**Product**
A standard-size digital position servo with metal gears, for the throttle and brake of 1/5-scale radio-controlled cars.

**Who needs it**
We supply a large maker of these cars, which reopens the supply contract every year. Bought parts should come in sizes that several makers sell.

**Volume**
- 50,000 a year

**Performance**
- Stall torque 20 kgf cm (1.96 N m), supply 4.8 to 6 V
- 60° in 0.12 s, unloaded, at 6 V
- Pulses of 1 to 2 ms command 90°; 180° of travel in all
- Working load 0.65 N m for up to a third of the time
- Survives a jammed linkage at stall on a 20 mm horn, and full torque against the end of its travel

**Fits into**
- Opening 41.5 x 20.5 mm in a 4 mm plate, entered from above with the lead attached
- Four 4.5 mm grommet holes on 48 x 10 mm, each open to the end by a 2.5 mm slot
- Output axis on the centreline, 10.2 mm from the middle, toward the lead
- Horn: 25-tooth spline, 5.9 mm across, 4 mm exposed, M3 screw
- Receiver plug: JR type, three contacts at 2.54 mm, 3.5 A steady, 5 A peak

**Limits**
- 28 mm below the mounting face, 20 mm above it, shaft included
- 65 g

**Environment and service**
- Mud, vibration and splashes; no sealing rating is claimed
- Worn gears can be changed without soldering

---

### What a jammed brake does to the servo

Stall sets the strength. On a 20 mm horn, 1.96 N m is 98 N sideways near the end of the shaft. The 0.65 N m working load is 33 N and mainly sets the heat. If the current limit ever failed at 6 V, torque would reach about 2.57 N m and raise every stall load below by nearly a third.

The opening fixes the width. A 20.1 mm case leaves about 17.7 mm between its walls, and every wheel must turn inside that.

### Main choices

| Question | Chosen | Alternative | Why it loses |
|---|---|---|---|
| Motor | 16 x 17 mm brushed, upright | Lying along the case | Needs a right-angle mesh at 25,500 rpm, with backlash set by axial position |
| Reduction | Four spur meshes | Three, 6.4:1 each | A 64-tooth output wheel in this width has module 0.26; tooth stress rises from about 360 to 680 MPa |
| Case | Glass-filled nylon | Aluminium, same walls | An estimated 14 g of nylon becomes 28 g; the servo reaches 73 g |
| Output bearings | Two ball bearings | Plain bushes | 0.1 x 370 N x 3 mm = 0.11 N m of friction, nearly 6% of stall torque |

### From 9.8 mN m to 1.96 N m

The motor gives 2.14 mN m per amp. At 4.8 A, less 0.23 A for friction, that is 9.8 mN m. The meshes are 10:50, 11:49, 9:36 and 11:33, together 267:1. At 75% efficiency the output is 1.96 N m. At 6 V, 25,500 rpm becomes 570°/s.

With bridge and lead in circuit, a stalled motor at 6 V would draw about 6.2 A, and the plug's peak is 5 A. The controller therefore ends each pulse at 4.8 A, which the motor, while cold, still reaches on 4.8 V. With a seventh more turns, of thinner wire, it would draw only 4 A there and stall at 1.85 N m, and its 500°/s at 6 V would leave nothing for gear drag.

Tooth stress is force over face and module, times a form factor of about 3:

| Mesh | Module, face (mm) | Force at stall | Stress |
|---|---|---|---|
| Motor to first | 0.3, 1.0 | 6.1 N | 61 MPa |
| First to second | 0.3, 1.5 | 25.7 N | 171 MPa |
| Second to third | 0.4, 2.0 | 97.7 N | 366 MPa |
| Third to output | 0.5, 4.0 | 238 N | 357 MPa |

Brass bar yields near 300 MPa, so the first two wheels can be brass and the third must be hardened steel. The output wheel, 17.1 mm over its tips, clears the walls by about 0.3 mm.

### Four meshes on three shaft lines

The lines stand at x = -9.8, -0.8 and 10.2 mm. The first and third gears share a 2 mm pin. The second gear stands directly above the motor pinion, so its pin cannot reach the deck.

Hanging that pin from the roof would put the second wheel 8 mm below a bush only 2 mm long. Instead, a tower on the deck covers the motor pinion and carries a lower bush. The second wheel becomes a hat over the tower, and the first wheel reaches the pinion through a window.

A hob cannot run out against a larger wheel. Each compound gear is therefore two pieces: the pinion's teeth are turned down at one end and pressed into a broached wheel.

The centre pin bends most below the third pinion: 122 N x 3.55 mm / 0.785 mm³ = 550 MPa, which calls for a hardened pin.

### Holding the output shaft

The bearings are 6 x 12 x 3 mm, 9.2 mm apart. At stall, horn and tooth forces together put up to 250 N on the lower one and 235 N on the upper, depending on the horn's angle. Their static rating is 292 N; 10 mm bearings would be some 15% over theirs, 218 N. If the current limit failed, 330 N would pass the rating by 13%, which may leave slight dents in the races. The output gear's hub is as wide as the roots of its teeth, 14.8 mm, which leaves a 1.4 mm wall round the lower bearing. The working load gives 83 N.

The lower bearing sits inside the gear and slides on a hollow post of the deck. The post ends 0.6 mm below the bearing's upper face, so that the tilted first gear can pass over it. The potentiometer's shaft rises through the post into a sprung key, so the sensor reads the output itself.

A dog on the output gear meets lugs in the top case at 95° each way. The lugs start 6.2 mm from the axis, so that the upper bearing can pass between them. Stall gives 1.96 N m / 7.2 mm = 272 N, or about 52 MPa on a 2.0 x 2.6 mm face. Side wall and struts back the lugs.

### Materials and processes at 50,000 a year

| Pieces | Material | Process | What it asks of the shape |
|---|---|---|---|
| Three case parts | PA6-GF30 | Injection moulding | Straight pull, draft, walls near 1.2 mm |
| Output gear | Stainless steel 420 | Metal injection moulding; teeth hardened, bearing seats ground | The dog would block a hob, so the teeth are moulded |
| First and second wheels | Brass C360 | Turned, broached, hobbed | Free run-out for the hob |
| Third wheel, three gear pinions | 16MnCr5 | Turned, hobbed, case hardened | Wheel and pinion separate |
| Motor pinion | 16MnCr5, soft | Turned, hobbed | Thin wall must yield in its press fit |
| Potentiometer key | Acetal | Injection moulding | Springy walls |
| Pin bushes | Brass C360 | Turned, knurled | Grip in plastic |
| Board | FR4 | Etched, reflowed | Notches for the case's fingers |
| Strain relief | Nitrile rubber | Rubber moulding | Parts along the lead |
| Label; foam pad | PET; foam | Die cutting | Flat |

Motor, potentiometer, bearings, pins, screws, O-rings and plug are bought.

### Wires and water

The board lies under the motor, whose tags solder straight into it. Three thin wires, about 46 mm long and folded twice, run to the potentiometer, and no wire moves with the output. The 1.6 mm lead wires pass through 1.4 mm bores in the strain relief, which grips and seals them. Rings seal both seams, the shaft and the six outer screws.

### Building and opening it

1. Press the wheels on to their pinions, and the bushes and bearings into their seats.
2. Fix motor and potentiometer under the deck.
3. Tilt the first gear in under the tower at 15°; add pins, second gear, output gear and third gear, greasing pins and teeth on the way.
4. Fit the top. The middle case's lip, higher at the motor end, lines it up before the pins enter their bushes, and 0.25 mm of shared end play keeps the centre gears free. Drive the two top screws.
5. Solder the leads with the board outside, insert it with the strain relief, and solder the motor tags.
6. Fit the bottom cover, which goes on either way round, and drive four long screws into the top case.

For service, the six screws release the top and the gears lift out, the first one tilted once the pins are drawn.

### Check against the brief

The model below does not yet contain the longer potentiometer key that the last row calls for. Whether the post has room for it must be worked out before release. The motor's torque when warm, its speed from rest, makers for its winding and the side wall's share of the load at the stops also hold up release.

| Target | Verdict |
|---|---|
| 1.96 N m at 4.8 to 6 V | Just reached from 4.8 V by calculation with a cold motor, if the gears keep 75%: 4.57 A x 2.14 mN m per amp x 267 x 75% = 1.96 N m. At 73% the current limit must rise to 4.9 A, and the plug allows little more. Missed when warm: 50 K adds a fifth to the winding's resistance, and 4.8 V / 1.12 ohm = 4.3 A gives 1.74 N m. The motor needs stronger magnets and fewer turns, for less resistance at the same torque per amp; efficiency and heat are to be measured |
| 0.12 s for 60° | 0.105 s at full speed by calculation, which leaves 0.015 s for starting and gear drag. Starting alone takes about 80 g mm² x 0.97 ohm / (2.14 mN m per amp)² = 0.017 s, so a narrow miss from rest is to be expected. The motor needs a lighter armature or stronger magnets; to be tested |
| Travel | 180° met, with stops 190° apart; 90° for 1 to 2 ms awaits the controller's software |
| Working load a third of the time | 1.74 A against a 1.14 A rms limit allows 43%, with 1 W in the winding; a limit of 1 A would allow only 33%. Heating to be tested |
| Jam on a 20 mm horn | Met at the bearings by calculation, 250 N against a static rating of 292 N, and at the plastic post, 250 N x 1.5 mm / 19 mm³ = 20 MPa; the cut-back to 1 A after 2 s awaits its software |
| Full torque at the end of travel | Lug root estimated at 55 MPa if the side wall holds it, and at 105 MPa, near the strength of damp nylon, if only the roof does. The wall's share must be worked out before release, and the wall thickened behind the lugs if it gives way; to be tested. Not made for repeated full-speed blows, so the controller's software must slow the output before the stops |
| Opening | Case fits, 40.8 x 20.1 mm in 41.5 x 20.5 mm; tilting it in with the lead attached is to be tested |
| Holes, shaft position, horn, plug | Met: 4.5 mm holes on 48 x 10 mm with 2.5 mm slots; shaft at 10.2 mm, toward the lead; 25 teeth, 5.9 mm across, 4 mm exposed, M3; JR plug at 2.54 mm, with 4.8 A against its 5 A peak and 1.14 A rms against 3.5 A steady |
| Height | Met: 25.4 mm below, of 28 mm; 17.5 mm above, of 20 mm |
| 65 g | Estimated 59 g, before the lead and the board's parts; to be weighed |
| Mud, vibration, splashes | To be tested |
| Gear change without soldering | Met, though the screw threads in plastic limit how often. For the motor pinion, motor and board come out below in one piece. They must drop 20 mm, which takes 32 mm of the potentiometer's 46 mm wires; a single loop of 29 mm would hold them back. A puller then frees the pinion, and a new one is pressed on |
| Several sources | Met for the bearings; to be confirmed for the long, thin screws, the thin O-rings and the centre pin, whose length must hold within 0.1 mm; missed for the motor's winding and the potentiometer's long shaft. Two makers must wind the motor to order in the same can, and a longer key must reach down to a stock shaft, if the post has room |

design.py (build123d, millimetres) builds the pieces and their assembly, and ends with product, the parts list, where each made piece names the folder of its shop programs. Its other words: bodies: what moves as one, the first standing still; joins: how the copies of a body hold; joints: a tree, each at 0 in the pose drawn; stops: copies that meet at the end of a range; couples: gears, screws, belts and cables; cables: drawn only; order: each copy with the way it comes from, and how far; show: about six seconds of the product at work; part_of: the larger machine; yearly: how many are made in a year; spec: the ratings, loads, sizes and flows of such a product; turn: leaves its place by turning; drives: what moves each axis; tools: tool points with their payload. Part 1 of 2:

FILE: design.py
"""Standard-size digital servo with metal gears: 20 kgf cm, 0.12 s for 60 degrees, 4.8 to 6 V."""

import math
from collections import namedtuple

from build123d import *


# ---- Case, outside. z = 0 is the base, +x the cable end.
LENGTH, WIDTH, HEIGHT, CORNER = 40.8, 20.1, 38.9, 0.7
LOW_SEAM, SEAM = 4.4, 25.4
DRAFT, TOP_DRAFT = 0.6, 1
LEDGE, SHOULDER, RAIL, DECK = 34, 34.3, 34.7, 36.6
DECK_WIDTH, DECK_END_R, DECK_FOOT_X, DECK_START_X = 18.9, 9.8, -20.1, -17.7
RAIL_X, RAIL_WIDTH = 20.1, 0.9
DECK_EDGE, DECK_SWEEP, STEP_EDGE, TAB_ROOT = 0.3, 8, 0.15, 0.4  # blends
BOSS_D, BOSS_TOP, BOSS_STEP_D = 14.4, 38.2, 11.4
RIBS, RIB_WIDTH, RIB_REACH, RIB_HIGH = 6, 0.8, 9.6, 1
TAB_SPAN, TAB_THICK, TAB_CORNER = 54.4, 2.6, 1.8
MOUNT_X, MOUNT_Y, MOUNT_D, MOUNT_SLOT = 48, 10, 4.5, 2.5  # the standard servo's mounting pattern, 48 x 10
GUSSET_THICK, GUSSET_HIGH = 1, 4.5
BEVEL_HIGH, BEVEL_IN, BASE_CORNER = 2.3, 0.45, 1.5
LABEL_X, LABEL_LENGTH, LABEL_WIDTH, LABEL_CORNER, LABEL_THICK = -7.5, 11.6, 16, 0.8, 0.15
LABEL_MARGIN = 0.15  # the label lies flush in a recess

# ---- Screws
CASE_SCREW_X, CASE_SCREW_Y = 17.9, 7.55
CASE_SCREW_D, CASE_SCREW_LENGTH, CASE_HEAD_D, CASE_HEAD_HIGH = 2, 30, 3.7, 1.2
CASE_CLEAR_D, CASE_PILOT_D, CASE_PILOT_DEEP = 2.1, 1.7, 7.3
HEAD_SEAT, HEAD_ROOM_R = 1.25, 2.1
TOP_SCREW_X, TOP_SCREW_Y = 3.2, 7.8
TOP_SCREW_D, TOP_SCREW_LENGTH, TOP_HEAD_D, TOP_HEAD_HIGH = 1.7, 18, 3.7, 0.75
TOP_CLEAR_D, SMALL_PILOT_D, SMALL_PILOT_DEEP, SMALL_BOSS_D = 1.8, 1.4, 5.4, 3.6
STRUT_THICK, STRUT_PITCH = 1.1, 3.2  # two struts carry each top screw's clamp down to the seam
POT_SCREW_LENGTH, MOTOR_SCREW_D, MOTOR_SCREW_LENGTH = 4, 1.6, 4

# ---- Gears: module, teeth, profile shift, thinning for backlash, tips cut back (in modules), pressure angle
# The fast meshes get the most backlash: the horn hardly feels it there, and their centres stray the most.
Teeth = namedtuple("Teeth", "module count shift thinned topped angle", defaults=(0.02, 0, 20))
SHIFT = 0.4
MOTOR_PINION, FIRST_WHEEL = Teeth(0.3, 10, SHIFT, topped=0.05), Teeth(0.3, 50, -SHIFT, 0.06)
FIRST_PINION, SECOND_WHEEL = Teeth(0.3, 11, SHIFT), Teeth(0.3, 49, -SHIFT, 0.04)
SECOND_PINION, THIRD_WHEEL = Teeth(0.4, 9, SHIFT, topped=0.05), Teeth(0.4, 36, -SHIFT, 0.03)
THIRD_PINION, OUTPUT_WHEEL = Teeth(0.5, 11, SHIFT), Teeth(0.5, 33, -SHIFT)
FIRST_FACE, SECOND_FACE, THIRD_FACE, OUTPUT_FACE, MOTOR_PINION_FACE = 1, 1.5, 2, 4, 2.2
FIRST_STUB_D, SECOND_STUB_D, THIRD_STUB_D = 3.6, 4, 6.2  # each pinion's teeth, turned down, key it into its wheel
THIRD_HUB = 0.2  # the third pinion's stub stands proud of its wheel and takes the thrust, so that the teeth pass clear under the small bush
THIRD_STUB_LENGTH = THIRD_FACE + THIRD_HUB
STUB_PRESS, STUB_PLAY, EDGE_BREAK = 0.02, 0.02, 0.1
GEAR_GAP, RIM_GAP, THRUST_PLAY, END_PLAY = 0.5, 0.3, 0.05, 0.1  # between wheels, round a wheel, at a pinion's end, of the output shaft
HEAD_PLAY = 0.15  # over the first and the second pinion, so that closing the case clamps no gear
CROWN_D, CROWN_BORE, CROWN_HIGH, CROWN_ROOF = 10, 7.5, 4.8, 2

OUTPUT_X = 10.2
CENTRE_X = OUTPUT_X - OUTPUT_WHEEL.module * (OUTPUT_WHEEL.count + THIRD_PINION.count) / 2
MOTOR_X = CENTRE_X - FIRST_WHEEL.module * (FIRST_WHEEL.count + MOTOR_PINION.count) / 2

FLOOR = 23  # of the gear room
FIRST_Z = FLOOR + 0.4
SECOND_Z = FIRST_Z + FIRST_FACE + GEAR_GAP
OUTPUT_Z = SECOND_Z + SECOND_FACE + GEAR_GAP
THIRD_Z = OUTPUT_Z + OUTPUT_FACE + GEAR_GAP
GEAR_TOP = THIRD_Z + THIRD_STUB_LENGTH
SECOND_PINION_Z = SECOND_Z + CROWN_HIGH - CROWN_ROOF
FIRST_PINION_LENGTH = OUTPUT_Z - HEAD_PLAY - FIRST_Z
SECOND_PINION_LENGTH = GEAR_TOP + THRUST_PLAY - HEAD_PLAY - SECOND_PINION_Z
THIRD_PINION_LENGTH = GEAR_TOP - OUTPUT_Z

# ---- Pins and bushes
# The hardened pinions run greased on hardened pins, whose ends stand snug in knurled brass bushes.
CENTRE_PIN_D, CENTRE_PIN_LENGTH, SHORT_PIN_D, SHORT_PIN_LENGTH, PIN_PLAY = 2, 14, 1.5, 9.8, 0.01
CENTRE_PLAY, SHORT_PLAY = 0.03, 0.02  # of the pinions on their pins, before the wheels are pressed on and close the bores a little
CENTRE_BUSH_D, SMALL_BUSH_D, BUSH_LENGTH, BUSH_PRESS, BUSH_EDGE, BUSH_LEAD, BUSH_PROUD = 5.5, 3.5, 2, 0.04, 0.15, 0.25, 0.1
LOW_BUSH_Z, TOP_BUSH_Z = FIRST_Z - THRUST_PLAY - BUSH_LENGTH, GEAR_TOP + THRUST_PLAY
TOWER_BUSH_Z = SECOND_PINION_Z - THRUST_PLAY - BUSH_LENGTH
TOWER_TOP = TOWER_BUSH_Z + BUSH_LENGTH - BUSH_PROUD

# ---- Output shaft
SPLINE_TEETH, SPLINE_ROOT_D, SPLINE_LAND = 25, 5.25, 0.1  # the 25-tooth servo spline, 5.9 across
SPLINE_D, SPLINE_FOOT, SPLINE_RUN_OUT, SHAFT_TOP, SPLINE_CHAMFER = 5.9, 38.3, 0.6, 42.9, 0.45
HORN_THREAD, HORN_PITCH, HORN_THREAD_DEEP, HORN_DRILL_DEEP, HORN_SINK_D = 3, 0.5, 5, 6.5, 3.4  # M3 horn screw
BEARING_BORE, BEARING_D, BEARING_WIDTH, RACE_SPLIT_D, RACE_RELIEF_D = 6, 12, 3, 8, 10
LOW_BEARING_Z, TOP_BEARING_Z = SECOND_Z, GEAR_TOP + GEAR_GAP
HUB_D, COLLAR_D, RELIEF = 14.8, 6.7, 0.2
STEEL_PRESS, PLASTIC_PRESS, BEARING_SLIP = 0.005, 0.03, 0.01  # the outer rings are pressed in, the inner rings slide on
LOW_SEAT_D, TOP_SEAT_D = BEARING_D - STEEL_PRESS, BEARING_D - PLASTIC_PRESS
JOURNAL_D = POST_D = BEARING_BORE - BEARING_SLIP
TRAVEL, OVERTRAVEL = 90, 5  # the controller's range each way, and the angle left from there to the stops
STOP_INNER_R, STOP_OUTER_R, STOP_HALF_ANGLE, STOP_HIGH = 6.2, 8.2, 10, 2.9  # the dog on the output gear; the top bearing passes between the lugs

# ---- The key between output gear and potentiometer
KEY_WIDTH, KEY_LENGTH, KEY_HIGH, KEY_CORNER, KEY_PRESS = 3.2, 5.2, 2.8, 0.8, 0.04
KEY_SLOT, KEY_GRIP, KEY_LEAD, KEY_ROOM_D = 3.2, 0.04, 0.4, 4.4

# ---- Seals
CORD, GROOVE_WIDTH, GROOVE_DEEP, SEAL_CORNER = 0.5, 0.6, 0.4, 1.55
TOP_RING_BORE, TOP_CORD, TOP_GLAND_D, TOP_GLAND_DEEP = 1.6, 0.4, 2.7, 0.3
SHAFT_CORD, GLAND_D, GLAND_TOP, SHAFT_HOLE_D = 0.8, 7.3, HEIGHT - 0.6, 6.1

# ---- Case, inside
WALL, BLEND, LIP_THICK, LIP_HIGH, LOW_LIP_THICK, LOW_LIP_HIGH, LIP_PLAY = 1.2, 0.4, 1, 0.8, 0.9, 0.6, 0.05
PILOT_HIGH, PILOT_END_X = 2.6, -6  # at the motor end the lip stands higher, and lines the top up before the pins enter their bushes
TOP_WALL, LOW_WALL, TOP_CORNER_R, LOW_CORNER_R = 1.15, 1.1, 1.9, 2.1
DECK_UNDER, CRADLE_Z, CRADLE_WALL, CRADLE_END_X = FLOOR - 1.8, 13.5, 1.1, -4.6
TOWER_D, TOWER_DRAFT, PINION_ROOM_D, WINDOW_TOP, WINDOW_X = 6.8, 3, 4.4, FIRST_Z + FIRST_FACE + RIM_GAP, 1
TILT = 15  # the first gear slides in under the tower at this angle, and the window's roof slopes with it
PEDESTAL_D, PEDESTAL_FOOT_D, POST_RIB_ANGLES, POST_RIB_TOP = 7.2, 10.5, (-90, -45, 0, 45, 90), LOW_BEARING_Z - 0.4
LUG_BACK_X, LUG_CORNER, LUG_Z = TOP_SCREW_X + (STRUT_PITCH - STRUT_THICK) / 2, 0.4, THIRD_Z - 0.2  # its corner is cut to clear the third wheel
SEAT_PLAY, SNUG, SEAT_LEAD = 0.1, 0.02, 0.3
MOTOR_ROOM_D, LIP_GAP = 16.3, 6
BOARD_RIB_Y, BOARD_RIB_THICK, FINGER_LENGTH, POT_RIB_LENGTH, POT_RIB_HIGH = 5.7, 1.4, 1.2, 6, 2.5

# ---- Motor and potentiometer
MOTOR_D, MOTOR_LENGTH, MOTOR_FACE, MOTOR_SHAFT_D, MOTOR_SHAFT_OUT = 16, 17, DECK_UNDER - 0.7, 1.5, 4
MOTOR_BOSS_D, MOTOR_BOSS_HIGH, MOTOR_SCREW_Y, MOTOR_TAP_DEEP, MOTOR_PRESS = 5, 1.1, 5.5, 2.7, 0.02
TAG_Y, TAG_WIDTH, TAG_THICK, TAG_LENGTH = 5.8, 1.5, 0.3, 2
POT_SIDE, POT_HIGH, POT_BUSH_D, POT_BUSH_HIGH, POT_SHAFT_D, POT_SHAFT_OUT, POT_FLATS, POT_FLATS_LENGTH = 11, 5, 4, 2.2, 3, 9.5, 1.5, 3
POT_EAR_X, POT_EAR_THICK, POT_TAG_Y, POT_TAG_PITCH, POT_TAG_LENGTH = -7.6, 0.8, -4.2, 2, 2

# ---- Board, lead and plug
BOARD_X0, BOARD_X1, BOARD_WIDTH, BOARD_THICK, BOARD_CUT, BOARD_NIP = -15.4, 17.6, 15, 0.8, 4.4, 2.4
BOARD_TOP = MOTOR_FACE - MOTOR_LENGTH - 0.2
BOARD_Z = BOARD_TOP - BOARD_THICK
BOARD_NOTCH_WIDTH, BOARD_NOTCH_Y, BOARD_NOTCH_R = 2, 6.5, 0.5  # a finger of the case enters each notch
BOARD_BOSS_HOLE, TAG_HOLE, LEAD_HOLE, POT_HOLE = 5.2, 1.7, 1, 0.7
LEAD_PAD_X, LEAD_PAD_PITCH, POT_PAD_X, POT_PAD_Y = 14.2, 2.2, 9, 4.2
FOAM_X, FOAM_SIDE, FOAM_THICK, FOAM_CORNER = 9.5, 6, 1.6, 1  # squeezed by a fifth, it holds the board against the case's ribs
WIRE_D, POT_WIRE_D = 1.6, 0.8
# The strain relief is low enough for the case to tilt, lead first, into a 41.5 x 20.5 servo opening in a 4 mm plate.
NOTCH_WIDTH, NOTCH_HIGH, RELIEF_FLANGE, RELIEF_NOSE, RELIEF_SQUEEZE, WIRE_GRIP = 7, 2.6, 0.9, 2.4, 0.2, 0.2
LEAD_Z = LOW_SEAM + NOTCH_HIGH / 2
PLUG_PITCH, PLUG_LENGTH, PLUG_WIDTH, PLUG_THICK, PLUG_CAVITY, PLUG_NOSE = 2.54, 14.2, 7.9, 2.7, 1.8, 1  # JR servo plug
CONTACT_LENGTH = 11
PLUG_X, PLUG_Y = 66, -4.6

UP = (Align.CENTER, Align.CENTER, Align.MIN)
DOWN = (Align.CENTER, Align.CENTER, Align.MAX)
CASE_SCREWS = [(sx * CASE_SCREW_X, sy * CASE_SCREW_Y) for sx in (-1, 1) for sy in (-1, 1)]
TOP_SCREWS = [(TOP_SCREW_X, side * TOP_SCREW_Y) for side in (-1, 1)]
MOTOR_SCREWS = [(MOTOR_X, side * MOTOR_SCREW_Y) for side in (-1, 1)]
MOTOR_TAGS = [(MOTOR_X, side * TAG_Y) for side in (-1, 1)]
LEAD_PADS = [(LEAD_PAD_X, k * LEAD_PAD_PITCH) for k in (1, 0, -1)]  # ground, supply, signal
POT_PADS = [(POT_PAD_X + k * POT_TAG_PITCH, POT_PAD_Y) for k in (-1, 0, 1)]  # ground, wiper, 3.3 V
LOW_INSET = (SEAM - LOW_SEAM) * math.tan(math.radians(DRAFT))  # the case is this much smaller, each side, at the lower seam
END_WALL_X = LENGTH / 2 - LOW_INSET - LOW_WALL
POT_SCREW_X, POT_UNDER = OUTPUT_X + POT_EAR_X, DECK_UNDER - POT_HIGH


def level(z):
    return Plane.XY.offset(z)


def polar(radius, angle):
    return radius * math.cos(angle), radius * math.sin(angle)


def ray(radius, degrees):
    return polar(radius, math.radians(degrees))


def oblong(length, width, corner=0, at=(0, 0)):
    with BuildSketch() as plan:
        with Locations(at):
            if corner:
                RectangleRounded(length, width, corner)
            else:
                Rectangle(length, width)
    return plan.sketch


def drafted(sketch, start, end, draft=DRAFT):
    """A sketch drawn from one height to another; it narrows on the way by the draft."""
    with BuildPart() as prism:
        with BuildSketch(level(start)):
            add(sketch)
        extrude(amount=end - start, taper=draft)
    return prism.part


def peg(places, diameter, start, end, draft=DRAFT):
    """Round bosses or core pins, narrowing from start to end."""
    tip = diameter / 2 - abs(end - start) * math.tan(math.radians(draft))
    low, high = (diameter / 2, tip) if end > start else (tip, diameter / 2)
    with BuildPart() as pegs:
        with Locations(*[(x, y, min(start, end)) for x, y in places]):
            if draft:
                Cone(low, high, abs(end - start), align=UP)
            else:
                Cylinder(low, abs(end - start), align=UP)
    return pegs.part


# ---------------------------------------------------------------- teeth

def tip_d(teeth):
    return teeth.module * (teeth.count + 2 + 2 * (teeth.shift - teeth.topped))


def root_d(teeth):
    return teeth.module * (teeth.count - 2.5 + 2 * teeth.shift)


def base_r(teeth):
    return teeth.module * teeth.count / 2 * math.cos(math.radians(teeth.angle))


def half_tooth(teeth, radius):
    """Half the angle that a tooth takes at this radius."""
    pressure, here = math.radians(teeth.angle), math.acos(min(base_r(teeth) / radius, 1))
    thick = math.pi / 2 + 2 * teeth.shift * math.tan(pressure) - teeth.thinned / teeth.module
    return thick / teeth.count + math.tan(pressure) - pressure - math.tan(here) + here


def toothed(teeth):
    """Outline of an involute gear with a tooth on +x."""
    root, tip, pitch = root_d(teeth) / 2, tip_d(teeth) / 2, 2 * math.pi / teeth.count
    foot, toe = max(root + 0.45 * teeth.module, base_r(teeth)), 0.25 * teeth.module / root
    waist = half_tooth(teeth, foot)
    rounded_root = [(root, waist + toe), (0.7 * root + 0.3 * foot, waist + 0.35 * toe), (foot, waist)]
    flank = [(r, half_tooth(teeth, r)) for r in (foot, 0.55 * foot + 0.45 * tip, tip)]
    land = [(tip, side * half_tooth(teeth, tip)) for side in (-1, 0, 1)]
    gap = [(root, waist + toe), (root, pitch / 2), (root, pitch - waist - toe)]
    arcs = [land, gap, rounded_root, flank, *([(r, -a) for r, a in arc] for arc in (rounded_root, flank))]
    with BuildSketch() as outline:
        with BuildLine():
            add([Edge.make_three_point_arc(*[polar(r, k * pitch + a) for r, a in arc]) for k in range(teeth.count) for arc in arcs])
        make_face()
    return outline.sketch


def socket_pilot(teeth):
    """The stock drill that clears a pinion's root."""
    return math.ceil((root_d(teeth) + 0.6 * teeth.module) * 10) / 10


def stub_socket(teeth, stub_d):
    """Corners of the broached hole in a wheel that takes its pinion's stub teeth, tight on their tips."""
    inner, outer = socket_pilot(teeth) / 2 + 0.02, (stub_d - STUB_PRESS) / 2
    radii = (inner, (inner + outer) / 2, outer)
    flank = [(r, half_tooth(teeth, r) + STUB_PLAY / r) for r in radii]
    slot = [(r, -a) for r, a in flank] + [(outer, 0)] + flank[::-1]
    return [polar(r, 2 * math.pi * k / teeth.count + a) for k in range(teeth.count) for r, a in slot]


def spline_outline():
    """Corners of the horn's spline: vee teeth with a small land at tip and root."""
    pitch, land = 2 * math.pi / SPLINE_TEETH, SPLINE_LAND / SPLINE_D
    tooth = [(SPLINE_ROOT_D, land - pitch / 2), (SPLINE_D, -land), (SPLINE_D, land), (SPLINE_ROOT_D, pitch / 2 - land)]
    return [polar(diameter / 2, k * pitch + a) for k in range(SPLINE_TEETH) for diameter, a in tooth]


def turned(profile):
    """A blank turned about z from its half section, (radius, height)."""
    with BuildPart() as blank:
        with BuildSketch(Plane.XZ):
            Polygon(*profile, align=None)
        revolve(axis=Axis.Z)
    return blank.part


def pinion_profile(teeth, length, stub_d, stub_length):
    """Outside of a pinion's blank, from its stub's end (z = 0) to its free end."""
    stub, tip = stub_d / 2, tip_d(teeth) / 2
    return [(stub - EDGE_BREAK, 0), (stub, 2 * EDGE_BREAK), (stub, stub_length), (tip, stub_length), (tip, length - EDGE_BREAK), (tip - EDGE_BREAK, length)]


def pinion(teeth, length, stub_d, stub_length, bore):
    with BuildPart() as gear:
        extrude(toothed(teeth), length, dir=(0, 0, 1))
        outside = [(r + 0.01 * (r == tip_d(teeth) / 2), z) for r, z in pinion_profile(teeth, length, stub_d, stub_length)]
        add(turned([(bore / 2, 0), *outside, (bore / 2, length)]), mode=Mode.INTERSECT)
    return gear.part


def flat_wheel(teeth, face, pinion_teeth, stub_d):
    with BuildPart() as wheel:
        with BuildSketch():
            add(toothed(teeth))
            Polygon(*stub_socket(pinion_teeth, stub_d), align=None, mode=Mode.SUBTRACT)
        extrude(amount=face)
    return wheel.part


# ---------------------------------------------------------------- gears

def make_motor_pinion():
    with BuildPart() as gear:
        extrude(toothed(MOTOR_PINION), MOTOR_PINION_FACE, dir=(0, 0, 1))
        Cylinder((MOTOR_SHAFT_D - MOTOR_PRESS) / 2, MOTOR_PINION_FACE, align=UP, mode=Mode.SUBTRACT)
    return gear.part


def make_first_pinion():
    return pinion(FIRST_PINION, FIRST_PINION_LENGTH, FIRST_STUB_D, FIRST_FACE, CENTRE_PIN_D + CENTRE_PLAY)


def make_second_pinion():
    return pinion(SECOND_PINION, SECOND_PINION_LENGTH, SECOND_STUB_D, CROWN_ROOF, SHORT_PIN_D + SHORT_PLAY)


def make_third_pinion():
    return pinion(THIRD_PINION, THIRD_PINION_LENGTH, THIRD_STUB_D, THIRD_STUB_LENGTH, CENTRE_PIN_D + CENTRE_PLAY)


def make_first_wheel():
    return flat_wheel(FIRST_WHEEL, FIRST_FACE, FIRST_PINION, FIRST_STUB_D)


def make_third_wheel():
    return flat_wheel(THIRD_WHEEL, THIRD_FACE, THIRD_PINION, THIRD_STUB_D)


def make_second_wheel():
    """A hat: its hollow crown stands over the tower that covers the motor pinion."""
    with BuildPart() as wheel:
        extrude(toothed(SECOND_WHEEL), SECOND_FACE, dir=(0, 0, 1))
        Cylinder(CROWN_D / 2, CROWN_HIGH, align=UP)
        chamfer(wheel.edges().sort_by(Axis.Z)[-1], 3 * EDGE_BREAK)
        Cylinder(CROWN_BORE / 2, CROWN_HIGH - CROWN_ROOF, align=UP, mode=Mode.SUBTRACT)
        with BuildSketch(level(CROWN_HIGH)):
            Polygon(*stub_socket(SECOND_PINION, SECOND_STUB_D), align=None)
        extrude(amount=-CROWN_ROOF, mode=Mode.SUBTRACT)
    return wheel.part


# Heights on the output gear, from the face of its hub
OUT_RIM, OUT_WEB = OUTPUT_Z - LOW_BEARING_Z, OUTPUT_Z + OUTPUT_FACE - LOW_BEARING_Z
OUT_COLLAR = TOP_BEARING_Z - END_PLAY - LOW_BEARING_Z
OUT_SPLINE, OUT_TOP = SPLINE_FOOT - LOW_BEARING_Z, SHAFT_TOP - LOW_BEARING_Z
OUT_RECESS = BEARING_WIDTH + RELIEF
OUT_CORE_D, OUT_CORE_TOP = 3, OUT_TOP - HORN_DRILL_DEEP - 2.2


def output_blank(stock=0):
    """Gear, stop dog, journal and spline as moulded, with this much stock a side on the two bearing seats."""
    journal, bore, collar, hub = JOURNAL_D / 2 + stock, LOW_SEAT_D / 2 - stock, COLLAR_D / 2, HUB_D / 2
    with BuildPart() as gear:
        add(turned([(0, 0), (hub - 0.05, 0), (hub, OUT_RIM), (hub, OUT_WEB), (collar + 0.3, OUT_WEB), (collar, OUT_WEB + 0.3), (collar - 0.05, OUT_COLLAR),
                    (journal, OUT_COLLAR), (journal, OUT_SPLINE), (SPLINE_ROOT_D / 2 - 0.05, OUT_SPLINE + SPLINE_RUN_OUT), (0, OUT_SPLINE + SPLINE_RUN_OUT)]))
        with BuildSketch(level(OUT_RIM)):
            add(toothed(OUTPUT_WHEEL))
        extrude(amount=OUTPUT_FACE)
        # the dog stands over teeth that never come into mesh
        with BuildSketch(mode=Mode.PRIVATE) as dog:
            Polygon((0, 0), ray(2 * STOP_OUTER_R, -STOP_HALF_ANGLE), ray(2 * STOP_OUTER_R, STOP_HALF_ANGLE), align=None)
            Circle(STOP_OUTER_R, mode=Mode.INTERSECT)
            Circle(STOP_INNER_R, mode=Mode.SUBTRACT)
        add(drafted(dog.sketch, OUT_WEB, OUT_WEB + STOP_HIGH))
        with BuildPart() as spline:
            with BuildSketch(level(OUT_SPLINE)):
                Polygon(*spline_outline(), align=None)
            extrude(amount=OUT_TOP - OUT_SPLINE)
            crest = SPLINE_D / 2 - SPLINE_CHAMFER
            add(turned([(0, OUT_SPLINE), (crest + OUT_TOP - OUT_SPLINE, OUT_SPLINE), (crest, OUT_TOP), (0, OUT_TOP)]), mode=Mode.INTERSECT)
        # seat of the lower bearing, relieved over its inner ring
        add(turned([(0, 0), (LOW_SEAT_D / 2 + 0.2, 0), (bore, 0.2 + stock), (bore, BEARING_WIDTH), (RACE_RELIEF_D / 2, BEARING_WIDTH),
                    (RACE_RELIEF_D / 2, OUT_RECESS), (0, OUT_RECESS)]), mode=Mode.SUBTRACT)
        # the socket holds the key by its ends, and leaves its two walls free to spring
        with BuildSketch(level(OUT_RECESS)):
            RectangleRounded(KEY_WIDTH - KEY_PRESS, KEY_LENGTH - KEY_PRESS, KEY_CORNER - KEY_PRESS / 2)
            Circle(KEY_ROOM_D / 2)
        extrude(amount=KEY_HIGH, mode=Mode.SUBTRACT)
        add(peg([(0, 0)], OUT_CORE_D, OUT_RECESS + KEY_HIGH, OUT_CORE_TOP), mode=Mode.SUBTRACT)
    return gear.part


def make_output_gear():
    with BuildPart() as gear:
        add(output_blank())
        with Locations((0, 0, OUT_TOP)):
            CounterSinkHole(HORN_THREAD / 2, HORN_SINK_D / 2, HORN_THREAD_DEEP, 90)
        drill, end = (HORN_THREAD - HORN_PITCH) / 2, OUT_TOP - HORN_DRILL_DEEP
        add(turned([(0, OUT_TOP), (drill, OUT_TOP), (drill, end), (0, end - 0.6 * drill)]), mode=Mode.SUBTRACT)
    return gear.part


def make_potentiometer_key():
    """Its walls spring on the potentiometer's flats, so that the sensor follows without play; a funnel leads the flats in."""
    slot = POT_FLATS - KEY_GRIP
    with BuildPart() as key:
        with BuildSketch():
            RectangleRounded(KEY_WIDTH, KEY_LENGTH, KEY_CORNER)
        extrude(amount=KEY_HIGH)
        chamfer(key.edges().group_by(Axis.Z)[-1], SEAT_LEAD)
        Box(slot, KEY_SLOT, KEY_HIGH, align=UP, mode=Mode.SUBTRACT)
        for z, flare in ((0, 2 * KEY_LEAD), (1.5 * KEY_LEAD, 0)):
            with BuildSketch(level(z)):
                Rectangle(slot + flare, KEY_SLOT + flare)
        loft(ruled=True, mode=Mode.SUBTRACT)
    return key.part


def pin_bush(diameter, pin_d):
    """Knurled outside, for its grip in the plastic. The countersunk end faces the gears, and leads the pin in."""
    bore = (pin_d + PIN_PLAY) / 2
    with BuildPart() as bush:
        Cylinder(diameter / 2, BUSH_LENGTH, align=UP)
        chamfer(bush.edges().filter_by(GeomType.CIRCLE), BUSH_EDGE)
        with Locations((0, 0, BUSH_LENGTH)):
            CounterSinkHole(bore, bore + BUSH_LEAD, counter_sink_angle=90)
    return bush.part


def make_centre_bush():
    return pin_bush(CENTRE_BUSH_D, CENTRE_PIN_D)


def make_small_bush():
    return pin_bush(SMALL_BUSH_D, SHORT_PIN_D)


# ---------------------------------------------------------------- case

def seat(place, diameter, start, end):
    """A round seat without draft, with a lead-in at start."""
    radius, lead = diameter / 2, math.copysign(SEAT_LEAD, end - start)
    with BuildPart() as pin:
        with Locations(place):
            add(turned([(0, start), (radius + SEAT_LEAD / 2, start), (radius, start + lead), (radius, end), (0, end)]))
    return pin.part


def room_outline(inset, corner_r):
    """The inside of the case: a rectangle less the four screw bosses."""
    with BuildSketch() as outline:
        Rectangle(LENGTH - 2 * inset, WIDTH - 2 * inset)
        add(corner_pads(corner_r), mode=Mode.SUBTRACT)
    return outline.sketch


def room(inset, corner_r, start, end, draft=DRAFT, blend=0):
    """That outline, drawn from one height to another and narrowing by the draft; blend rounds the rim of its far end."""
    lean = abs(end - start) * math.tan(math.radians(draft))
    with BuildPart() as prism:
        for z, more in ((start, 0), (end, lean)):
            with BuildSketch(level(z)):
                add(room_outline(inset + more, corner_r + more))
        loft(ruled=True)
        if blend:
            fillet(prism.edges().group_by(Axis.Z)[-1 if end > start else 0], blend)
    return prism.part


def corner_pads(radius, reach=4):
    """Round about each long screw, and open toward its corner of the case."""
    with BuildSketch() as pads:
        with GridLocations(2 * CASE_SCREW_X + reach, 2 * CASE_SCREW_Y + reach, 2, 2):
            RectangleRounded(2 * radius + reach, 2 * radius + reach, radius)
    return pads.sketch


def seal_line(out=0):
    """The path of a seam ring, outside the four long screws."""
    radius = SEAL_CORNER + out
    with BuildSketch() as line:
        RectangleRounded(2 * (CASE_SCREW_X + radius), 2 * (CASE_SCREW_Y + radius), radius)
    return line.sketch


def seal_groove(z):
    with BuildPart() as groove:
        with BuildSketch(level(z)):
            add(seal_line(GROOVE_WIDTH - CORD / 2))
            add(seal_line(-CORD / 2), mode=Mode.SUBTRACT)
        extrude(amount=GROOVE_DEEP)
    return groove.part


def case_outline(inset=0):
    with BuildSketch() as outline:
        RectangleRounded(LENGTH - 2 * inset, WIDTH - 2 * inset, CORNER - inset)
    return outline.sketch


def raised_deck(inset, start, end):
    """The raised deck over the gears: a sloping end over the motor, a round one about the shaft."""
    slope = (DECK_START_X - DECK_FOOT_X) / (DECK - LEDGE)
    sloping_x = lambda z: DECK_FOOT_X + inset * math.hypot(1, slope) + slope * (z - LEDGE)
    with BuildPart() as deck:
        with BuildSketch(mode=Mode.PRIVATE) as plan:
            with Locations((OUTPUT_X, 0)):
                Circle(DECK_END_R - inset)
                Rectangle(LENGTH, DECK_WIDTH - 2 * inset, align=(Align.MAX, Align.CENTER))
            if not inset:
                fillet(plan.vertices().group_by(Axis.X)[1], DECK_SWEEP)
        add(drafted(plan.sketch, start, end, TOP_DRAFT))
        with BuildSketch(Plane.XZ):
            Polygon((sloping_x(start), start), (sloping_x(end), end), (-LENGTH, end), (-LENGTH, start), align=None)
        extrude(amount=WIDTH, both=True, mode=Mode.SUBTRACT)
    return deck.part


def top_skin():
    """The outside of the top case, as one solid."""
    with BuildPart() as skin:
        add(drafted(case_outline(), SEAM, LEDGE, TOP_DRAFT))
        add(drafted(oblong(TAB_SPAN, WIDTH, TAB_CORNER), SEAM, SEAM + TAB_THICK, TOP_DRAFT))
        with BuildSketch(level(SEAM)):
            with GridLocations(MOUNT_X, MOUNT_Y, 2, 2):
                Circle(MOUNT_D / 2)
            with GridLocations(TAB_SPAN, MOUNT_Y, 2, 2):
                Rectangle(TAB_SPAN - MOUNT_X, MOUNT_SLOT)
        extrude(amount=TAB_THICK, mode=Mode.SUBTRACT)
        tab_top, wall_x, toe_x = SEAM + TAB_THICK, LENGTH / 2 - 0.2, TAB_SPAN / 2 - 0.1
        with BuildPart():
            add(drafted(oblong(2 * toe_x, GUSSET_THICK + 0.1), tab_top, tab_top + GUSSET_HIGH))
            with BuildSketch(Plane.XZ):
                Polygon((-toe_x, tab_top), (toe_x, tab_top), (wall_x, tab_top + GUSSET_HIGH), (-wall_x, tab_top + GUSSET_HIGH), align=None)
            extrude(amount=GUSSET_THICK, both=True, mode=Mode.INTERSECT)
        with BuildPart():
            with BuildSketch(Plane.XZ):
                root_x = LENGTH / 2 - TAB_THICK * math.tan(math.radians(TOP_DRAFT)) + TAB_ROOT - 0.01
                with Locations((0, tab_top)):
                    Rectangle(2 * root_x, TAB_ROOT, align=(Align.CENTER, Align.MIN))
                with Locations((-root_x, tab_top + TAB_ROOT), (root_x, tab_top + TAB_ROOT)):
                    Circle(TAB_ROOT, mode=Mode.SUBTRACT)
            extrude(amount=WIDTH / 2 - CORNER, both=True)
        with BuildPart() as deck:
            add(raised_deck(0, LEDGE, DECK))
            fillet(deck.edges().group_by(Axis.Z)[-1], DECK_EDGE)
        with BuildSketch(level(DECK)):
            with Locations((LABEL_X, 0)):
                RectangleRounded(LABEL_LENGTH + 2 * LABEL_MARGIN, LABEL_WIDTH + 2 * LABEL_MARGIN, LABEL_CORNER + LABEL_MARGIN)
        extrude(amount=-LABEL_THICK, mode=Mode.SUBTRACT)
        with BuildSketch(level(LEDGE)):
            with Locations((RAIL_X, 0)):
                Rectangle(RAIL_X - OUTPUT_X, DECK_WIDTH, align=(Align.MAX, Align.CENTER))
        extrude(amount=SHOULDER - LEDGE)
        with BuildSketch(Plane.XZ):
            Polygon((RAIL_X - RAIL_WIDTH, SHOULDER), (RAIL_X, SHOULDER), (RAIL_X, RAIL), (RAIL_X - RAIL_WIDTH / 3, RAIL), align=None)
        extrude(amount=DECK_WIDTH / 2, both=True)
        for diameter, foot, top in ((BOSS_D, DECK, BOSS_TOP), (BOSS_STEP_D, BOSS_TOP, HEIGHT)):
            with BuildPart() as step:
                add(peg([(OUTPUT_X, 0)], diameter, foot, top, TOP_DRAFT))
                fillet(step.edges().sort_by(Axis.Z)[-1], STEP_EDGE)
        with BuildPart(mode=Mode.PRIVATE) as rib:
            with BuildSketch(Plane.XZ):
                root = BOSS_D / 2 - 0.1
                Polygon((root, DECK), (RIB_REACH, DECK), (root, DECK + RIB_HIGH), align=None)
            extrude(amount=RIB_WIDTH / 2, both=True)
        with Locations((OUTPUT_X, 0)):
            with PolarLocations(0, RIBS):
                add(rib.part)
        add(peg(TOP_SCREWS, TOP_GLAND_D, DECK, DECK - TOP_GLAND_DEEP, 0), mode=Mode.SUBTRACT)
    return skin.part


def top_hollow():
    """All that the core leaves free in the top case."""
    ceiling, low_ceiling = DECK - WALL, SHOULDER - WALL - 0.2
    with BuildPart() as hollow:
        add(room(TOP_WALL, TOP_CORNER_R, SEAM, low_ceiling))
        with BuildPart() as upper:
            add(raised_deck(WALL, low_ceiling, ceiling))
            with BuildSketch(level(low_ceiling)):
                add(room_outline(TOP_WALL + 0.15, TOP_CORNER_R + 0.15))
            extrude(amount=ceiling - low_ceiling, mode=Mode.INTERSECT)
            fillet(upper.edges().group_by(Axis.Z)[-1], BLEND)
        # bosses for the bearing and the two bushes, joined in one spine
        add(peg([(OUTPUT_X, 0)], BEARING_D + 2 * WALL, ceiling, TOP_BEARING_Z), mode=Mode.SUBTRACT)
        bushes = ((CENTRE_X, CENTRE_BUSH_D), (MOTOR_X, SMALL_BUSH_D))
        for x, diameter in bushes:
            add(peg([(x, 0)], diameter + 2 * WALL, ceiling, TOP_BUSH_Z + BUSH_PROUD), mode=Mode.SUBTRACT)
        with Locations((OUTPUT_X, 0, ceiling)):
            Box(OUTPUT_X - MOTOR_X, WALL, ceiling - TOP_BEARING_Z, align=(Align.MAX, Align.CENTER, Align.MAX), mode=Mode.SUBTRACT)
        # the two lugs that end the dog's track: they meet its flank flat, and are backed by side wall, strut and the top screw's pad
        face = TRAVEL + OVERTRAVEL + STOP_HALF_ANGLE
        (near_x, near_y), (far_x, far_y) = ray(STOP_INNER_R, face), ray(WIDTH / 2, face)
        for side in (-1, 1):
            corners = [(OUTPUT_X + near_x, side * near_y), (OUTPUT_X + far_x, side * far_y), (LUG_BACK_X, side * far_y),
                       (LUG_BACK_X, side * (near_y + LUG_CORNER)), (LUG_BACK_X + LUG_CORNER, side * near_y)]
            with BuildSketch(mode=Mode.PRIVATE) as lug:
                Polygon(*corners[::side], align=None)
            add(drafted(lug.sketch, ceiling, LUG_Z), mode=Mode.SUBTRACT)
            pad = oblong(STRUT_PITCH + STRUT_THICK, far_y - near_y, at=(TOP_SCREW_X, side * (far_y + near_y) / 2))
            add(drafted(pad, ceiling, TOP_BEARING_Z), mode=Mode.SUBTRACT)
        for x, y in TOP_SCREWS:
            for side in (-1, 1):
                strut = oblong(STRUT_THICK, 2, at=(x + side * STRUT_PITCH / 2, y + math.copysign(1, y)))
                add(drafted(strut, ceiling, SEAM), mode=Mode.SUBTRACT)
        for x, diameter in bushes:
            add(peg([(x, 0)], diameter - BUSH_PRESS, TOP_BUSH_Z, TOP_BUSH_Z + BUSH_LENGTH, 0))
        # the bearing's outer ring is pressed up to a shoulder, and shuts the shaft seal into its gland
        shoulder = TOP_BEARING_Z + BEARING_WIDTH
        add(seat((OUTPUT_X, 0), TOP_SEAT_D, TOP_BEARING_Z, shoulder))
        add(peg([(OUTPUT_X, 0)], RACE_RELIEF_D, shoulder, shoulder + RELIEF, 0))
        add(seat((OUTPUT_X, 0), GLAND_D, shoulder + RELIEF, GLAND_TOP))
        add(peg([(OUTPUT_X, 0)], SHAFT_HOLE_D, GLAND_TOP, HEIGHT, 0))
        add(peg(TOP_SCREWS, TOP_CLEAR_D + 0.08, low_ceiling, DECK))
        add(peg(CASE_SCREWS, CASE_PILOT_D, SEAM, SEAM + CASE_PILOT_DEEP))
    return hollow.part


def make_top_case():
    with BuildPart() as case:
        add(top_skin())
        add(top_hollow(), mode=Mode.SUBTRACT)
    return case.part


def tower():
    """Carries the second gear's lower bush over the motor pinion."""
    return peg([(MOTOR_X, 0)], TOWER_D, FLOOR, TOWER_TOP, TOWER_DRAFT)


def through_deck():
    """What is cored from below through the gear room's floor."""
    roof = WINDOW_TOP + TOWER_D * math.tan(math.radians(TILT))
    with BuildPart() as holes:
        # the window through which the first wheel reaches the motor pinion
        add(peg([(MOTOR_X, 0)], TOWER_D + 2 * (FLOOR - MOTOR_FACE) * math.tan(math.radians(TOWER_DRAFT)), MOTOR_FACE, roof, TOWER_DRAFT))
        mouth = MOTOR_X + WINDOW_X
        with BuildSketch(Plane.XZ):
            Polygon((mouth - 0.05, MOTOR_FACE), (mouth + TOWER_D, MOTOR_FACE), (mouth + TOWER_D, roof), (mouth, WINDOW_TOP), align=None)
        extrude(amount=TOWER_D, both=True, mode=Mode.INTERSECT)
        add(peg([(MOTOR_X, 0)], PINION_ROOM_D, MOTOR_FACE, WINDOW_TOP))
        add(seat((MOTOR_X, 0), MOTOR_BOSS_D + SNUG, MOTOR_FACE, MOTOR_FACE + MOTOR_BOSS_HIGH + 0.2))
        add(peg(MOTOR_SCREWS, MOTOR_SCREW_D + 0.2, MOTOR_FACE, FLOOR, 0))
        add(seat((OUTPUT_X, 0), POT_BUSH_D + SNUG, DECK_UNDER, DECK_UNDER + POT_BUSH_HIGH + 0.1))
        add(peg([(OUTPUT_X, 0)], POT_SHAFT_D + 0.3, DECK_UNDER, LOW_BEARING_Z + BEARING_WIDTH))
        add(peg(CASE_SCREWS, CASE_CLEAR_D + 2 * LOW_INSET, LOW_SEAM, SEAM))
    return holes.part


def low_room():
    """The room under the deck for motor, potentiometer and board."""
    with BuildPart() as hollow:
        add(room(LOW_INSET + LOW_WALL, LOW_CORNER_R, LOW_SEAM, DECK_UNDER, blend=BLEND))
        # the pad that the motor is screwed to, and the half ring that cradles it
        with BuildPart(mode=Mode.SUBTRACT):
            add(peg([(MOTOR_X, 0)], MOTOR_D + 2 * CRADLE_WALL + 0.4, DECK_UNDER, CRADLE_Z))
            add(drafted(oblong(LENGTH, 2 * WIDTH, at=(CRADLE_END_X - LENGTH / 2, 0)), DECK_UNDER, CRADLE_Z))
            add(drafted(oblong(LENGTH, 3 * WIDTH, at=(MOTOR_X - LENGTH / 2, 0)), CRADLE_Z, MOTOR_FACE), mode=Mode.SUBTRACT)
        add(peg([(MOTOR_X, 0)], MOTOR_ROOM_D, CRADLE_Z, MOTOR_FACE))
        # bosses for the top screws and the potentiometer's screw
        for x, y in TOP_SCREWS:
            boss = oblong(SMALL_BOSS_D, 2 * SMALL_BOSS_D, SMALL_BOSS_D / 2 - 0.1, (x, y + math.copysign(SMALL_BOSS_D / 2, y)))
            add(drafted(boss, DECK_UNDER, FLOOR - SMALL_PILOT_DEEP - 0.9), mode=Mode.SUBTRACT)
        add(peg([(POT_SCREW_X, 0)], SMALL_BOSS_D, DECK_UNDER, POT_UNDER + POT_EAR_THICK), mode=Mode.SUBTRACT)
        add(peg([(POT_SCREW_X, 0)], SMALL_PILOT_D, POT_UNDER + POT_EAR_THICK, POT_UNDER + POT_SCREW_LENGTH + 0.2))
        # ribs that clock the potentiometer
        for side in (-1, 1):
            rib = oblong(POT_RIB_LENGTH, 1, at=(OUTPUT_X, side * (POT_SIDE / 2 + SEAT_PLAY + 0.5)))
            add(drafted(rib, DECK_UNDER, DECK_UNDER - POT_RIB_HIGH), mode=Mode.SUBTRACT)
        add(drafted(oblong(4, NOTCH_WIDTH, at=(END_WALL_X, 0)), LOW_SEAM, LOW_SEAM + NOTCH_HIGH))
    return hollow.part


def board_rib():
    """A web that braces the deck beside the post. Its end bears on the board, and its finger enters the board's notch."""
    wall_y, lip_top, edge_y, finger_y = WIDTH / 2 - 0.6, LOW_SEAM + LOW_LIP_HIGH + 0.2, BOARD_WIDTH / 2, BOARD_NOTCH_Y + 0.05
    tip, foot_y = BOARD_TOP - FINGER_LENGTH, BOARD_RIB_Y + 0.2
    with BuildPart() as rib:
        with BuildSketch(Plane.YZ):
            Polygon((BOARD_RIB_Y, DECK_UNDER), (foot_y, BOARD_TOP), (finger_y, BOARD_TOP), (finger_y, BOARD_Z), (finger_y + SEAT_LEAD, tip),
                    (edge_y, tip), (edge_y + 0.05, lip_top), (wall_y, lip_top), (wall_y, DECK_UNDER), align=None)
        extrude(amount=BOARD_RIB_THICK, both=True)
        add(drafted(oblong(BOARD_RIB_THICK, 2 * WIDTH), DECK_UNDER, tip), mode=Mode.INTERSECT)
    return rib.part


def pedestal():
    """Carries the post of the lower bearing. Ribs tie it to the walls."""
    with BuildPart() as foot:
        with Locations((OUTPUT_X, 0)):
            add(turned([(0, FLOOR), (PEDESTAL_FOOT_D / 2, FLOOR), (PEDESTAL_D / 2, LOW_BEARING_Z - 0.2), (PEDESTAL_D / 2, LOW_BEARING_Z), (0, LOW_BEARING_Z)]))
        reach = WIDTH / 2 - 1.5
        rib = drafted(oblong(reach, WALL, at=(reach / 2, 0)), FLOOR, POST_RIB_TOP)
        with Locations(*[Location((OUTPUT_X, 0, 0), angle) for angle in POST_RIB_ANGLES]):
            add(rib)
    return foot.part


def make_middle_case():
    lip_inset, lip_corner = TOP_WALL + LIP_PLAY, TOP_CORNER_R + LIP_PLAY
    with BuildPart() as case:
        add(drafted(case_outline(), SEAM, LOW_SEAM))
        # the seam ring lies in a groove that opens upward, stretched round the foot of the lip
        add(seal_groove(SEAM - GROOVE_DEEP), mode=Mode.SUBTRACT)
        add(room(lip_inset, lip_corner, SEAM, SEAM + PILOT_HIGH, blend=BLEND))
        add(room(lip_inset + LIP_THICK, lip_corner + LIP_THICK, SEAM + PILOT_HIGH, FLOOR), mode=Mode.SUBTRACT)
        with BuildSketch(Plane.XZ):
            Polygon((PILOT_END_X, SEAM + PILOT_HIGH), (PILOT_END_X + 1, SEAM + LIP_HIGH), (LENGTH, SEAM + LIP_HIGH), (LENGTH, SEAM + PILOT_HIGH), align=None)
        extrude(amount=WIDTH, both=True, mode=Mode.SUBTRACT)
        with Locations(*[(x, y, SEAM) for x, y in TOP_SCREWS]):
            Box(STRUT_PITCH + STRUT_THICK + 0.2, 3, LIP_HIGH, align=UP, mode=Mode.SUBTRACT)
        add(peg(TOP_SCREWS, TOP_CLEAR_D, FLOOR, SEAM, 0), mode=Mode.SUBTRACT)
        add(peg(TOP_SCREWS, SMALL_PILOT_D, FLOOR, FLOOR - SMALL_PILOT_DEEP), mode=Mode.SUBTRACT)
        add(pedestal())
        # pedestal and walls give way to the first wheel
        add(peg([(CENTRE_X, 0)], tip_d(FIRST_WHEEL) + 2 * RIM_GAP, FLOOR, SEAM + LIP_HIGH, 0), mode=Mode.SUBTRACT)
        add(tower())
        post_top = LOW_BEARING_Z + BEARING_WIDTH - 0.6  # low enough for the tilted first gear to pass over
        with Locations((OUTPUT_X, 0)):
            add(turned([(0, LOW_BEARING_Z), (POST_D / 2, LOW_BEARING_Z), (POST_D / 2, post_top - 0.3), (POST_D / 2 - 0.2, post_top), (0, post_top)]))
        add(low_room(), mode=Mode.SUBTRACT)
        add(through_deck(), mode=Mode.SUBTRACT)
        with Locations(*[Location((OUTPUT_X, 0, 0), angle) for angle in (0, 180)]):
            add(board_rib())
        # a boss round the centre bush, and the seats of the two lower bushes
        add(peg([(CENTRE_X, 0)], CENTRE_BUSH_D + 2 * WALL, DECK_UNDER, MOTOR_FACE))
        add(peg([(CENTRE_X, 0)], CENTRE_BUSH_D + 2 * WALL, FLOOR, LOW_BUSH_Z + BUSH_LENGTH - BUSH_PROUD))
        add(peg([(CENTRE_X, 0)], CENTRE_BUSH_D - BUSH_PRESS, FIRST_Z, LOW_BUSH_Z, 0), mode=Mode.SUBTRACT)
        add(peg([(MOTOR_X, 0)], SMALL_BUSH_D - BUSH_PRESS, TOWER_TOP, TOWER_BUSH_Z, 0), mode=Mode.SUBTRACT)
    return case.part


def cover_skin():
    """The outside of the bottom cover, as one solid."""
    bevel_inset = LOW_INSET + (LOW_SEAM - BEVEL_HIGH) * math.tan(math.radians(DRAFT))
    with BuildPart() as skin:
        with BuildSketch():
            RectangleRounded(LENGTH - 2 * (LOW_INSET + BEVEL_IN), WIDTH - 2 * (LOW_INSET + BEVEL_IN), BASE_CORNER)
        with BuildSketch(level(BEVEL_HIGH)):
            add(case_outline(bevel_inset))
        with BuildSketch(level(LOW_SEAM)):
            add(case_outline(LOW_INSET))
        loft(ruled=True)
        extrude(corner_pads(HEAD_ROOM_R), HEAD_SEAT, dir=(0, 0, 1), mode=Mode.SUBTRACT)
        add(peg(CASE_SCREWS, CASE_SCREW_D + 2 * GROOVE_WIDTH, HEAD_SEAT, HEAD_SEAT + GROOVE_DEEP, 0), mode=Mode.SUBTRACT)
    return skin.part


def make_bottom_cover():
    """Both ends are alike, so that it fits either way round."""
    lip_inset, lip_corner = LOW_INSET + LOW_WALL + LIP_PLAY, LOW_CORNER_R + LIP_PLAY
    with BuildPart() as cover:
        add(cover_skin())
        add(room(lip_inset, lip_corner, LOW_SEAM, LOW_SEAM + LOW_LIP_HIGH, 2, blend=BLEND / 2))
        add(room(lip_inset + LOW_LIP_THICK, lip_corner + LOW_LIP_THICK, LOW_SEAM + LOW_LIP_HIGH, WALL, blend=BLEND), mode=Mode.SUBTRACT)
        with Locations((END_WALL_X, 0, LOW_SEAM), (-END_WALL_X, 0, LOW_SEAM)):
            Box(3, NOTCH_WIDTH + 2 * RELIEF_FLANGE + 0.2, LOW_LIP_HIGH, align=UP, mode=Mode.SUBTRACT)
        # wall and lip give way to the motor's end
        with Locations((MOTOR_X, 0, LOW_SEAM), (-MOTOR_X, 0, LOW_SEAM)):
            Box(LIP_GAP, WIDTH, LOW_LIP_HIGH, align=UP, mode=Mode.SUBTRACT)
        add(peg([(MOTOR_X, 0), (-MOTOR_X, 0)], MOTOR_ROOM_D, LOW_SEAM + LOW_LIP_HIGH, BOARD_TOP), mode=Mode.SUBTRACT)
        add(seal_groove(LOW_SEAM - GROOVE_DEEP), mode=Mode.SUBTRACT)
        add(peg(CASE_SCREWS, CASE_CLEAR_D, HEAD_SEAT, LOW_SEAM, 0), mode=Mode.SUBTRACT)
    return cover.part

def make_label():
    with BuildPart() as label:
        with BuildSketch():
            RectangleRounded(LABEL_LENGTH, LABEL_WIDTH, LABEL_CORNER)
        extrude(amount=LABEL_THICK)
    return label.part


def make_foam_pad():
    with BuildPart() as pad:
        with BuildSketch():
            RectangleRounded(FOAM_SIDE, FOAM_SIDE, FOAM_CORNER)
        extrude(amount=FOAM_THICK)
    return pad.part


def lead_bore():
    """Follows the three wires of the flat lead, and is smaller than they are: it grips and seals them."""
    with BuildSketch() as bore:
        with GridLocations(WIRE_D, 0, 3, 1):
            Circle((WIRE_D - WIRE_GRIP) / 2)
        Rectangle(2 * WIRE_D, WIRE_D / 2)
    return bore.sketch


def make_strain_relief():
    """Two flanges grip the end wall; the neck between them is squeezed in the notch. The lead runs along x."""
    wall = LOW_WALL + 0.05
    with BuildPart() as relief:
        with Locations((-RELIEF_FLANGE, 0, -NOTCH_HIGH / 2)):
            Box(RELIEF_FLANGE, NOTCH_WIDTH + 2 * RELIEF_FLANGE, NOTCH_HIGH + RELIEF_FLANGE, align=(Align.MIN, Align.CENTER, Align.MIN))
        Box(wall, NOTCH_WIDTH + RELIEF_SQUEEZE, NOTCH_HIGH + RELIEF_SQUEEZE, align=(Align.MIN, Align.CENTER, Align.CENTER))
        # the outer flange stands out at the sides only, and the nose narrows in plan
        flange, neck, nose_x = NOTCH_WIDTH / 2 + RELIEF_FLANGE, NOTCH_WIDTH / 2, wall + RELIEF_FLANGE
        side = [(wall, flange), (nose_x, flange), (nose_x, neck), (nose_x + RELIEF_NOSE, neck - 0.3)]
        with BuildSketch():
            Polygon(*[(x, -y) for x, y in side], *side[::-1], align=None)
        extrude(amount=NOTCH_HIGH / 2, both=True)
        with BuildSketch(Plane.YZ):
            add(lead_bore())
        extrude(amount=3 * RELIEF_NOSE, both=True, mode=Mode.SUBTRACT)
    return relief.part


def board_outline():
    """The corners are cut to clear the screws, and each long edge has a notch."""
    half = BOARD_WIDTH / 2
    side = [(BOARD_X0, half - BOARD_NIP), (BOARD_X0 + BOARD_NIP, half), (BOARD_X1 - BOARD_CUT, half), (BOARD_X1, half - BOARD_CUT)]
    with BuildSketch() as outline:
        Polygon(*[(x, -y) for x, y in side], *side[::-1], align=None)
        with Locations((OUTPUT_X, half), (OUTPUT_X, -half)):
            RectangleRounded(BOARD_NOTCH_WIDTH, 2 * (half - BOARD_NOTCH_Y), BOARD_NOTCH_R, mode=Mode.SUBTRACT)
    return outline.sketch


def make_board():
    with BuildPart() as board:
        with BuildSketch():
            add(board_outline())
            for places, diameter in (([(MOTOR_X, 0)], BOARD_BOSS_HOLE), (MOTOR_TAGS, TAG_HOLE), (LEAD_PADS, LEAD_HOLE), (POT_PADS, POT_HOLE)):
                with Locations(*places):
                    Circle(diameter / 2, mode=Mode.SUBTRACT)
        extrude(amount=BOARD_THICK)
    return board.part


# ---------------------------------------------------------------- bought parts

def make_motor():
    """Can, magnets and end cap; the front face lies on z = 0."""
    with BuildPart() as motor:
        Cylinder(MOTOR_D / 2, MOTOR_LENGTH, align=DOWN)
        fillet(motor.edges().filter_by(GeomType.CIRCLE), 0.4)
        with Locations((0, 0, MOTOR_BOSS_HIGH)):
            Cylinder(MOTOR_BOSS_D / 2, MOTOR_LENGTH + 2 * MOTOR_BOSS_HIGH, align=DOWN)
        with Locations((0, 0, -3)):
            Cylinder(5.7, MOTOR_LENGTH - 4.2, align=DOWN, mode=Mode.SUBTRACT)
        Cylinder(MOTOR_SHAFT_D / 2 + 0.02, 3 * MOTOR_LENGTH, mode=Mode.SUBTRACT)
        with Locations((0, MOTOR_SCREW_Y), (0, -MOTOR_SCREW_Y)):
            Cylinder(MOTOR_SCREW_D / 2, MOTOR_TAP_DEEP, align=DOWN, mode=Mode.SUBTRACT)
        with Locations((0, TAG_Y, -MOTOR_LENGTH), (0, -TAG_Y, -MOTOR_LENGTH)):
            Box(TAG_WIDTH, TAG_THICK, TAG_LENGTH, align=DOWN)
    return motor.part


def make_motor_rotor():
    """Shaft, three-pole armature and commutator."""
    with BuildPart() as rotor:
        with BuildSketch(level(-3.1)):
            Circle(5.5)
            with PolarLocations(4.5, 3):
                Rectangle(3, 1.2, mode=Mode.SUBTRACT)
        extrude(amount=-9.5)
        with Locations((0, 0, -3.1)):
            Cylinder(1.6, MOTOR_LENGTH - 4.4, align=DOWN)
        with Locations((0, 0, MOTOR_SHAFT_OUT)):
            Cylinder(MOTOR_SHAFT_D / 2, MOTOR_SHAFT_OUT + MOTOR_LENGTH + MOTOR_BOSS_HIGH - 0.2, align=DOWN)
        chamfer(rotor.edges().sort_by(Axis.Z)[-1], 0.15)
    return rotor.part


def make_potentiometer():
    """Body with a locating bush, a screw ear and three tags; its front lies on z = 0."""
    with BuildPart() as pot:
        with BuildSketch():
            RectangleRounded(POT_SIDE, POT_SIDE, 1)
        extrude(amount=-POT_HIGH)
        Cylinder(POT_BUSH_D / 2, POT_BUSH_HIGH, align=UP)
        with BuildSketch(level(-POT_HIGH)):
            with Locations((POT_EAR_X / 2, 0)):
                SlotCenterToCenter(-POT_EAR_X, SMALL_BOSS_D)
            with Locations((POT_EAR_X, 0)):
                Circle(TOP_CLEAR_D / 2, mode=Mode.SUBTRACT)
        extrude(amount=POT_EAR_THICK)
        with Locations((0, POT_TAG_Y, -POT_HIGH)):
            with GridLocations(POT_TAG_PITCH, 0, 3, 1):
                Box(0.9, TAG_THICK, POT_TAG_LENGTH, align=DOWN)
        with Locations((0, 0, -3.1)):
            Cylinder(POT_SHAFT_D / 2 + 0.02, 2 * POT_HIGH, align=UP, mode=Mode.SUBTRACT)
            Cylinder(4.2, 1.2, align=UP, mode=Mode.SUBTRACT)
    return pot.part


def make_potentiometer_shaft():
    """Wiper disc and shaft, with two flats at its end."""
    with BuildPart() as shaft:
        with Locations((0, 0, -3)):
            Cylinder(4, 1, align=UP)
            Cylinder(POT_SHAFT_D / 2, 3 + POT_SHAFT_OUT, align=UP)
        chamfer(shaft.edges().sort_by(Axis.Z)[-1], 0.3)
        with Locations((0, 0, POT_SHAFT_OUT)):
            with GridLocations(POT_FLATS + POT_SHAFT_D, 0, 2, 1):
                Box(POT_SHAFT_D, POT_SHAFT_D, POT_FLATS_LENGTH, align=DOWN, mode=Mode.SUBTRACT)
    return shaft.part


def make_inner_ring():
    with BuildPart() as ring:
        Cylinder(RACE_SPLIT_D / 2 - 0.02, BEARING_WIDTH, align=UP)
        Hole(BEARING_BORE / 2)
    return ring.part


def make_outer_ring():
    """With its balls and cage, which stand back from the faces."""
    with BuildPart() as ring:
        Cylinder(BEARING_D / 2, BEARING_WIDTH, align=UP)
        chamfer(ring.edges().filter_by(GeomType.CIRCLE), EDGE_BREAK)
        Hole(RACE_SPLIT_D / 2)
        with Locations((0, 0, 0), (0, 0, BEARING_WIDTH)):
            Cylinder(RACE_RELIEF_D / 2 + 0.2, 0.5, mode=Mode.SUBTRACT)
    return ring.part


def dowel(diameter, length):
    with BuildPart() as pin:
        Cylinder(diameter / 2, length, align=UP)
        chamfer(pin.edges().filter_by(GeomType.CIRCLE), 0.15)
    return pin.part


def make_centre_pin():
    return dowel(CENTRE_PIN_D, CENTRE_PIN_LENGTH)


def make_short_pin():
    return dowel(SHORT_PIN_D, SHORT_PIN_LENGTH)


def cross_screw(diameter, length, head_d, head_high, rim):
    """A domed head with a cross recess; rim is the height of its upright edge."""
    with BuildPart() as screw:
        with BuildSketch(Plane.XZ):
            with BuildLine():
                Polyline((0, head_high), (0, -length), (diameter / 2 - 0.25, -length), (diameter / 2, 0.4 - length), (diameter / 2, 0), (head_d / 2, 0), (head_d / 2, rim))
                TangentArc((0, head_high), (head_d / 2, rim), tangent=(1, 0))
            make_face()
        revolve(axis=Axis.Z)
        reach, deep = 0.28 * head_d, min(head_high + 0.3, 1.1)
        for plane in (Plane.XZ, Plane.YZ):
            with BuildSketch(plane):
                Polygon((-reach, head_high), (-0.25, head_high - deep), (0.25, head_high - deep), (reach, head_high), align=None)
            extrude(amount=0.22, both=True, mode=Mode.SUBTRACT)
    return screw.part


def make_case_screw():
    return cross_screw(CASE_SCREW_D, CASE_SCREW_LENGTH, CASE_HEAD_D, CASE_HEAD_HIGH, 0.9)


def make_top_screw():
    return cross_screw(TOP_SCREW_D, TOP_SCREW_LENGTH, TOP_HEAD_D, TOP_HEAD_HIGH, 0.3)


def make_potentiometer_screw():
    return cross_screw(TOP_SCREW_D, POT_SCREW_LENGTH, 3.2, 1.1, 0.7)


def make_motor_screw():
    return cross_screw(MOTOR_SCREW_D, MOTOR_SCREW_LENGTH, 3.2, 1.3, 0.8)


def o_ring(bore, cord):
    with BuildPart() as ring:
        Torus((bore + cord) / 2, cord / 2)
    return ring.part


def make_shaft_seal():
    return o_ring(BEARING_BORE, SHAFT_CORD)


def make_screw_seal():
    return o_ring(CASE_SCREW_D, CORD)
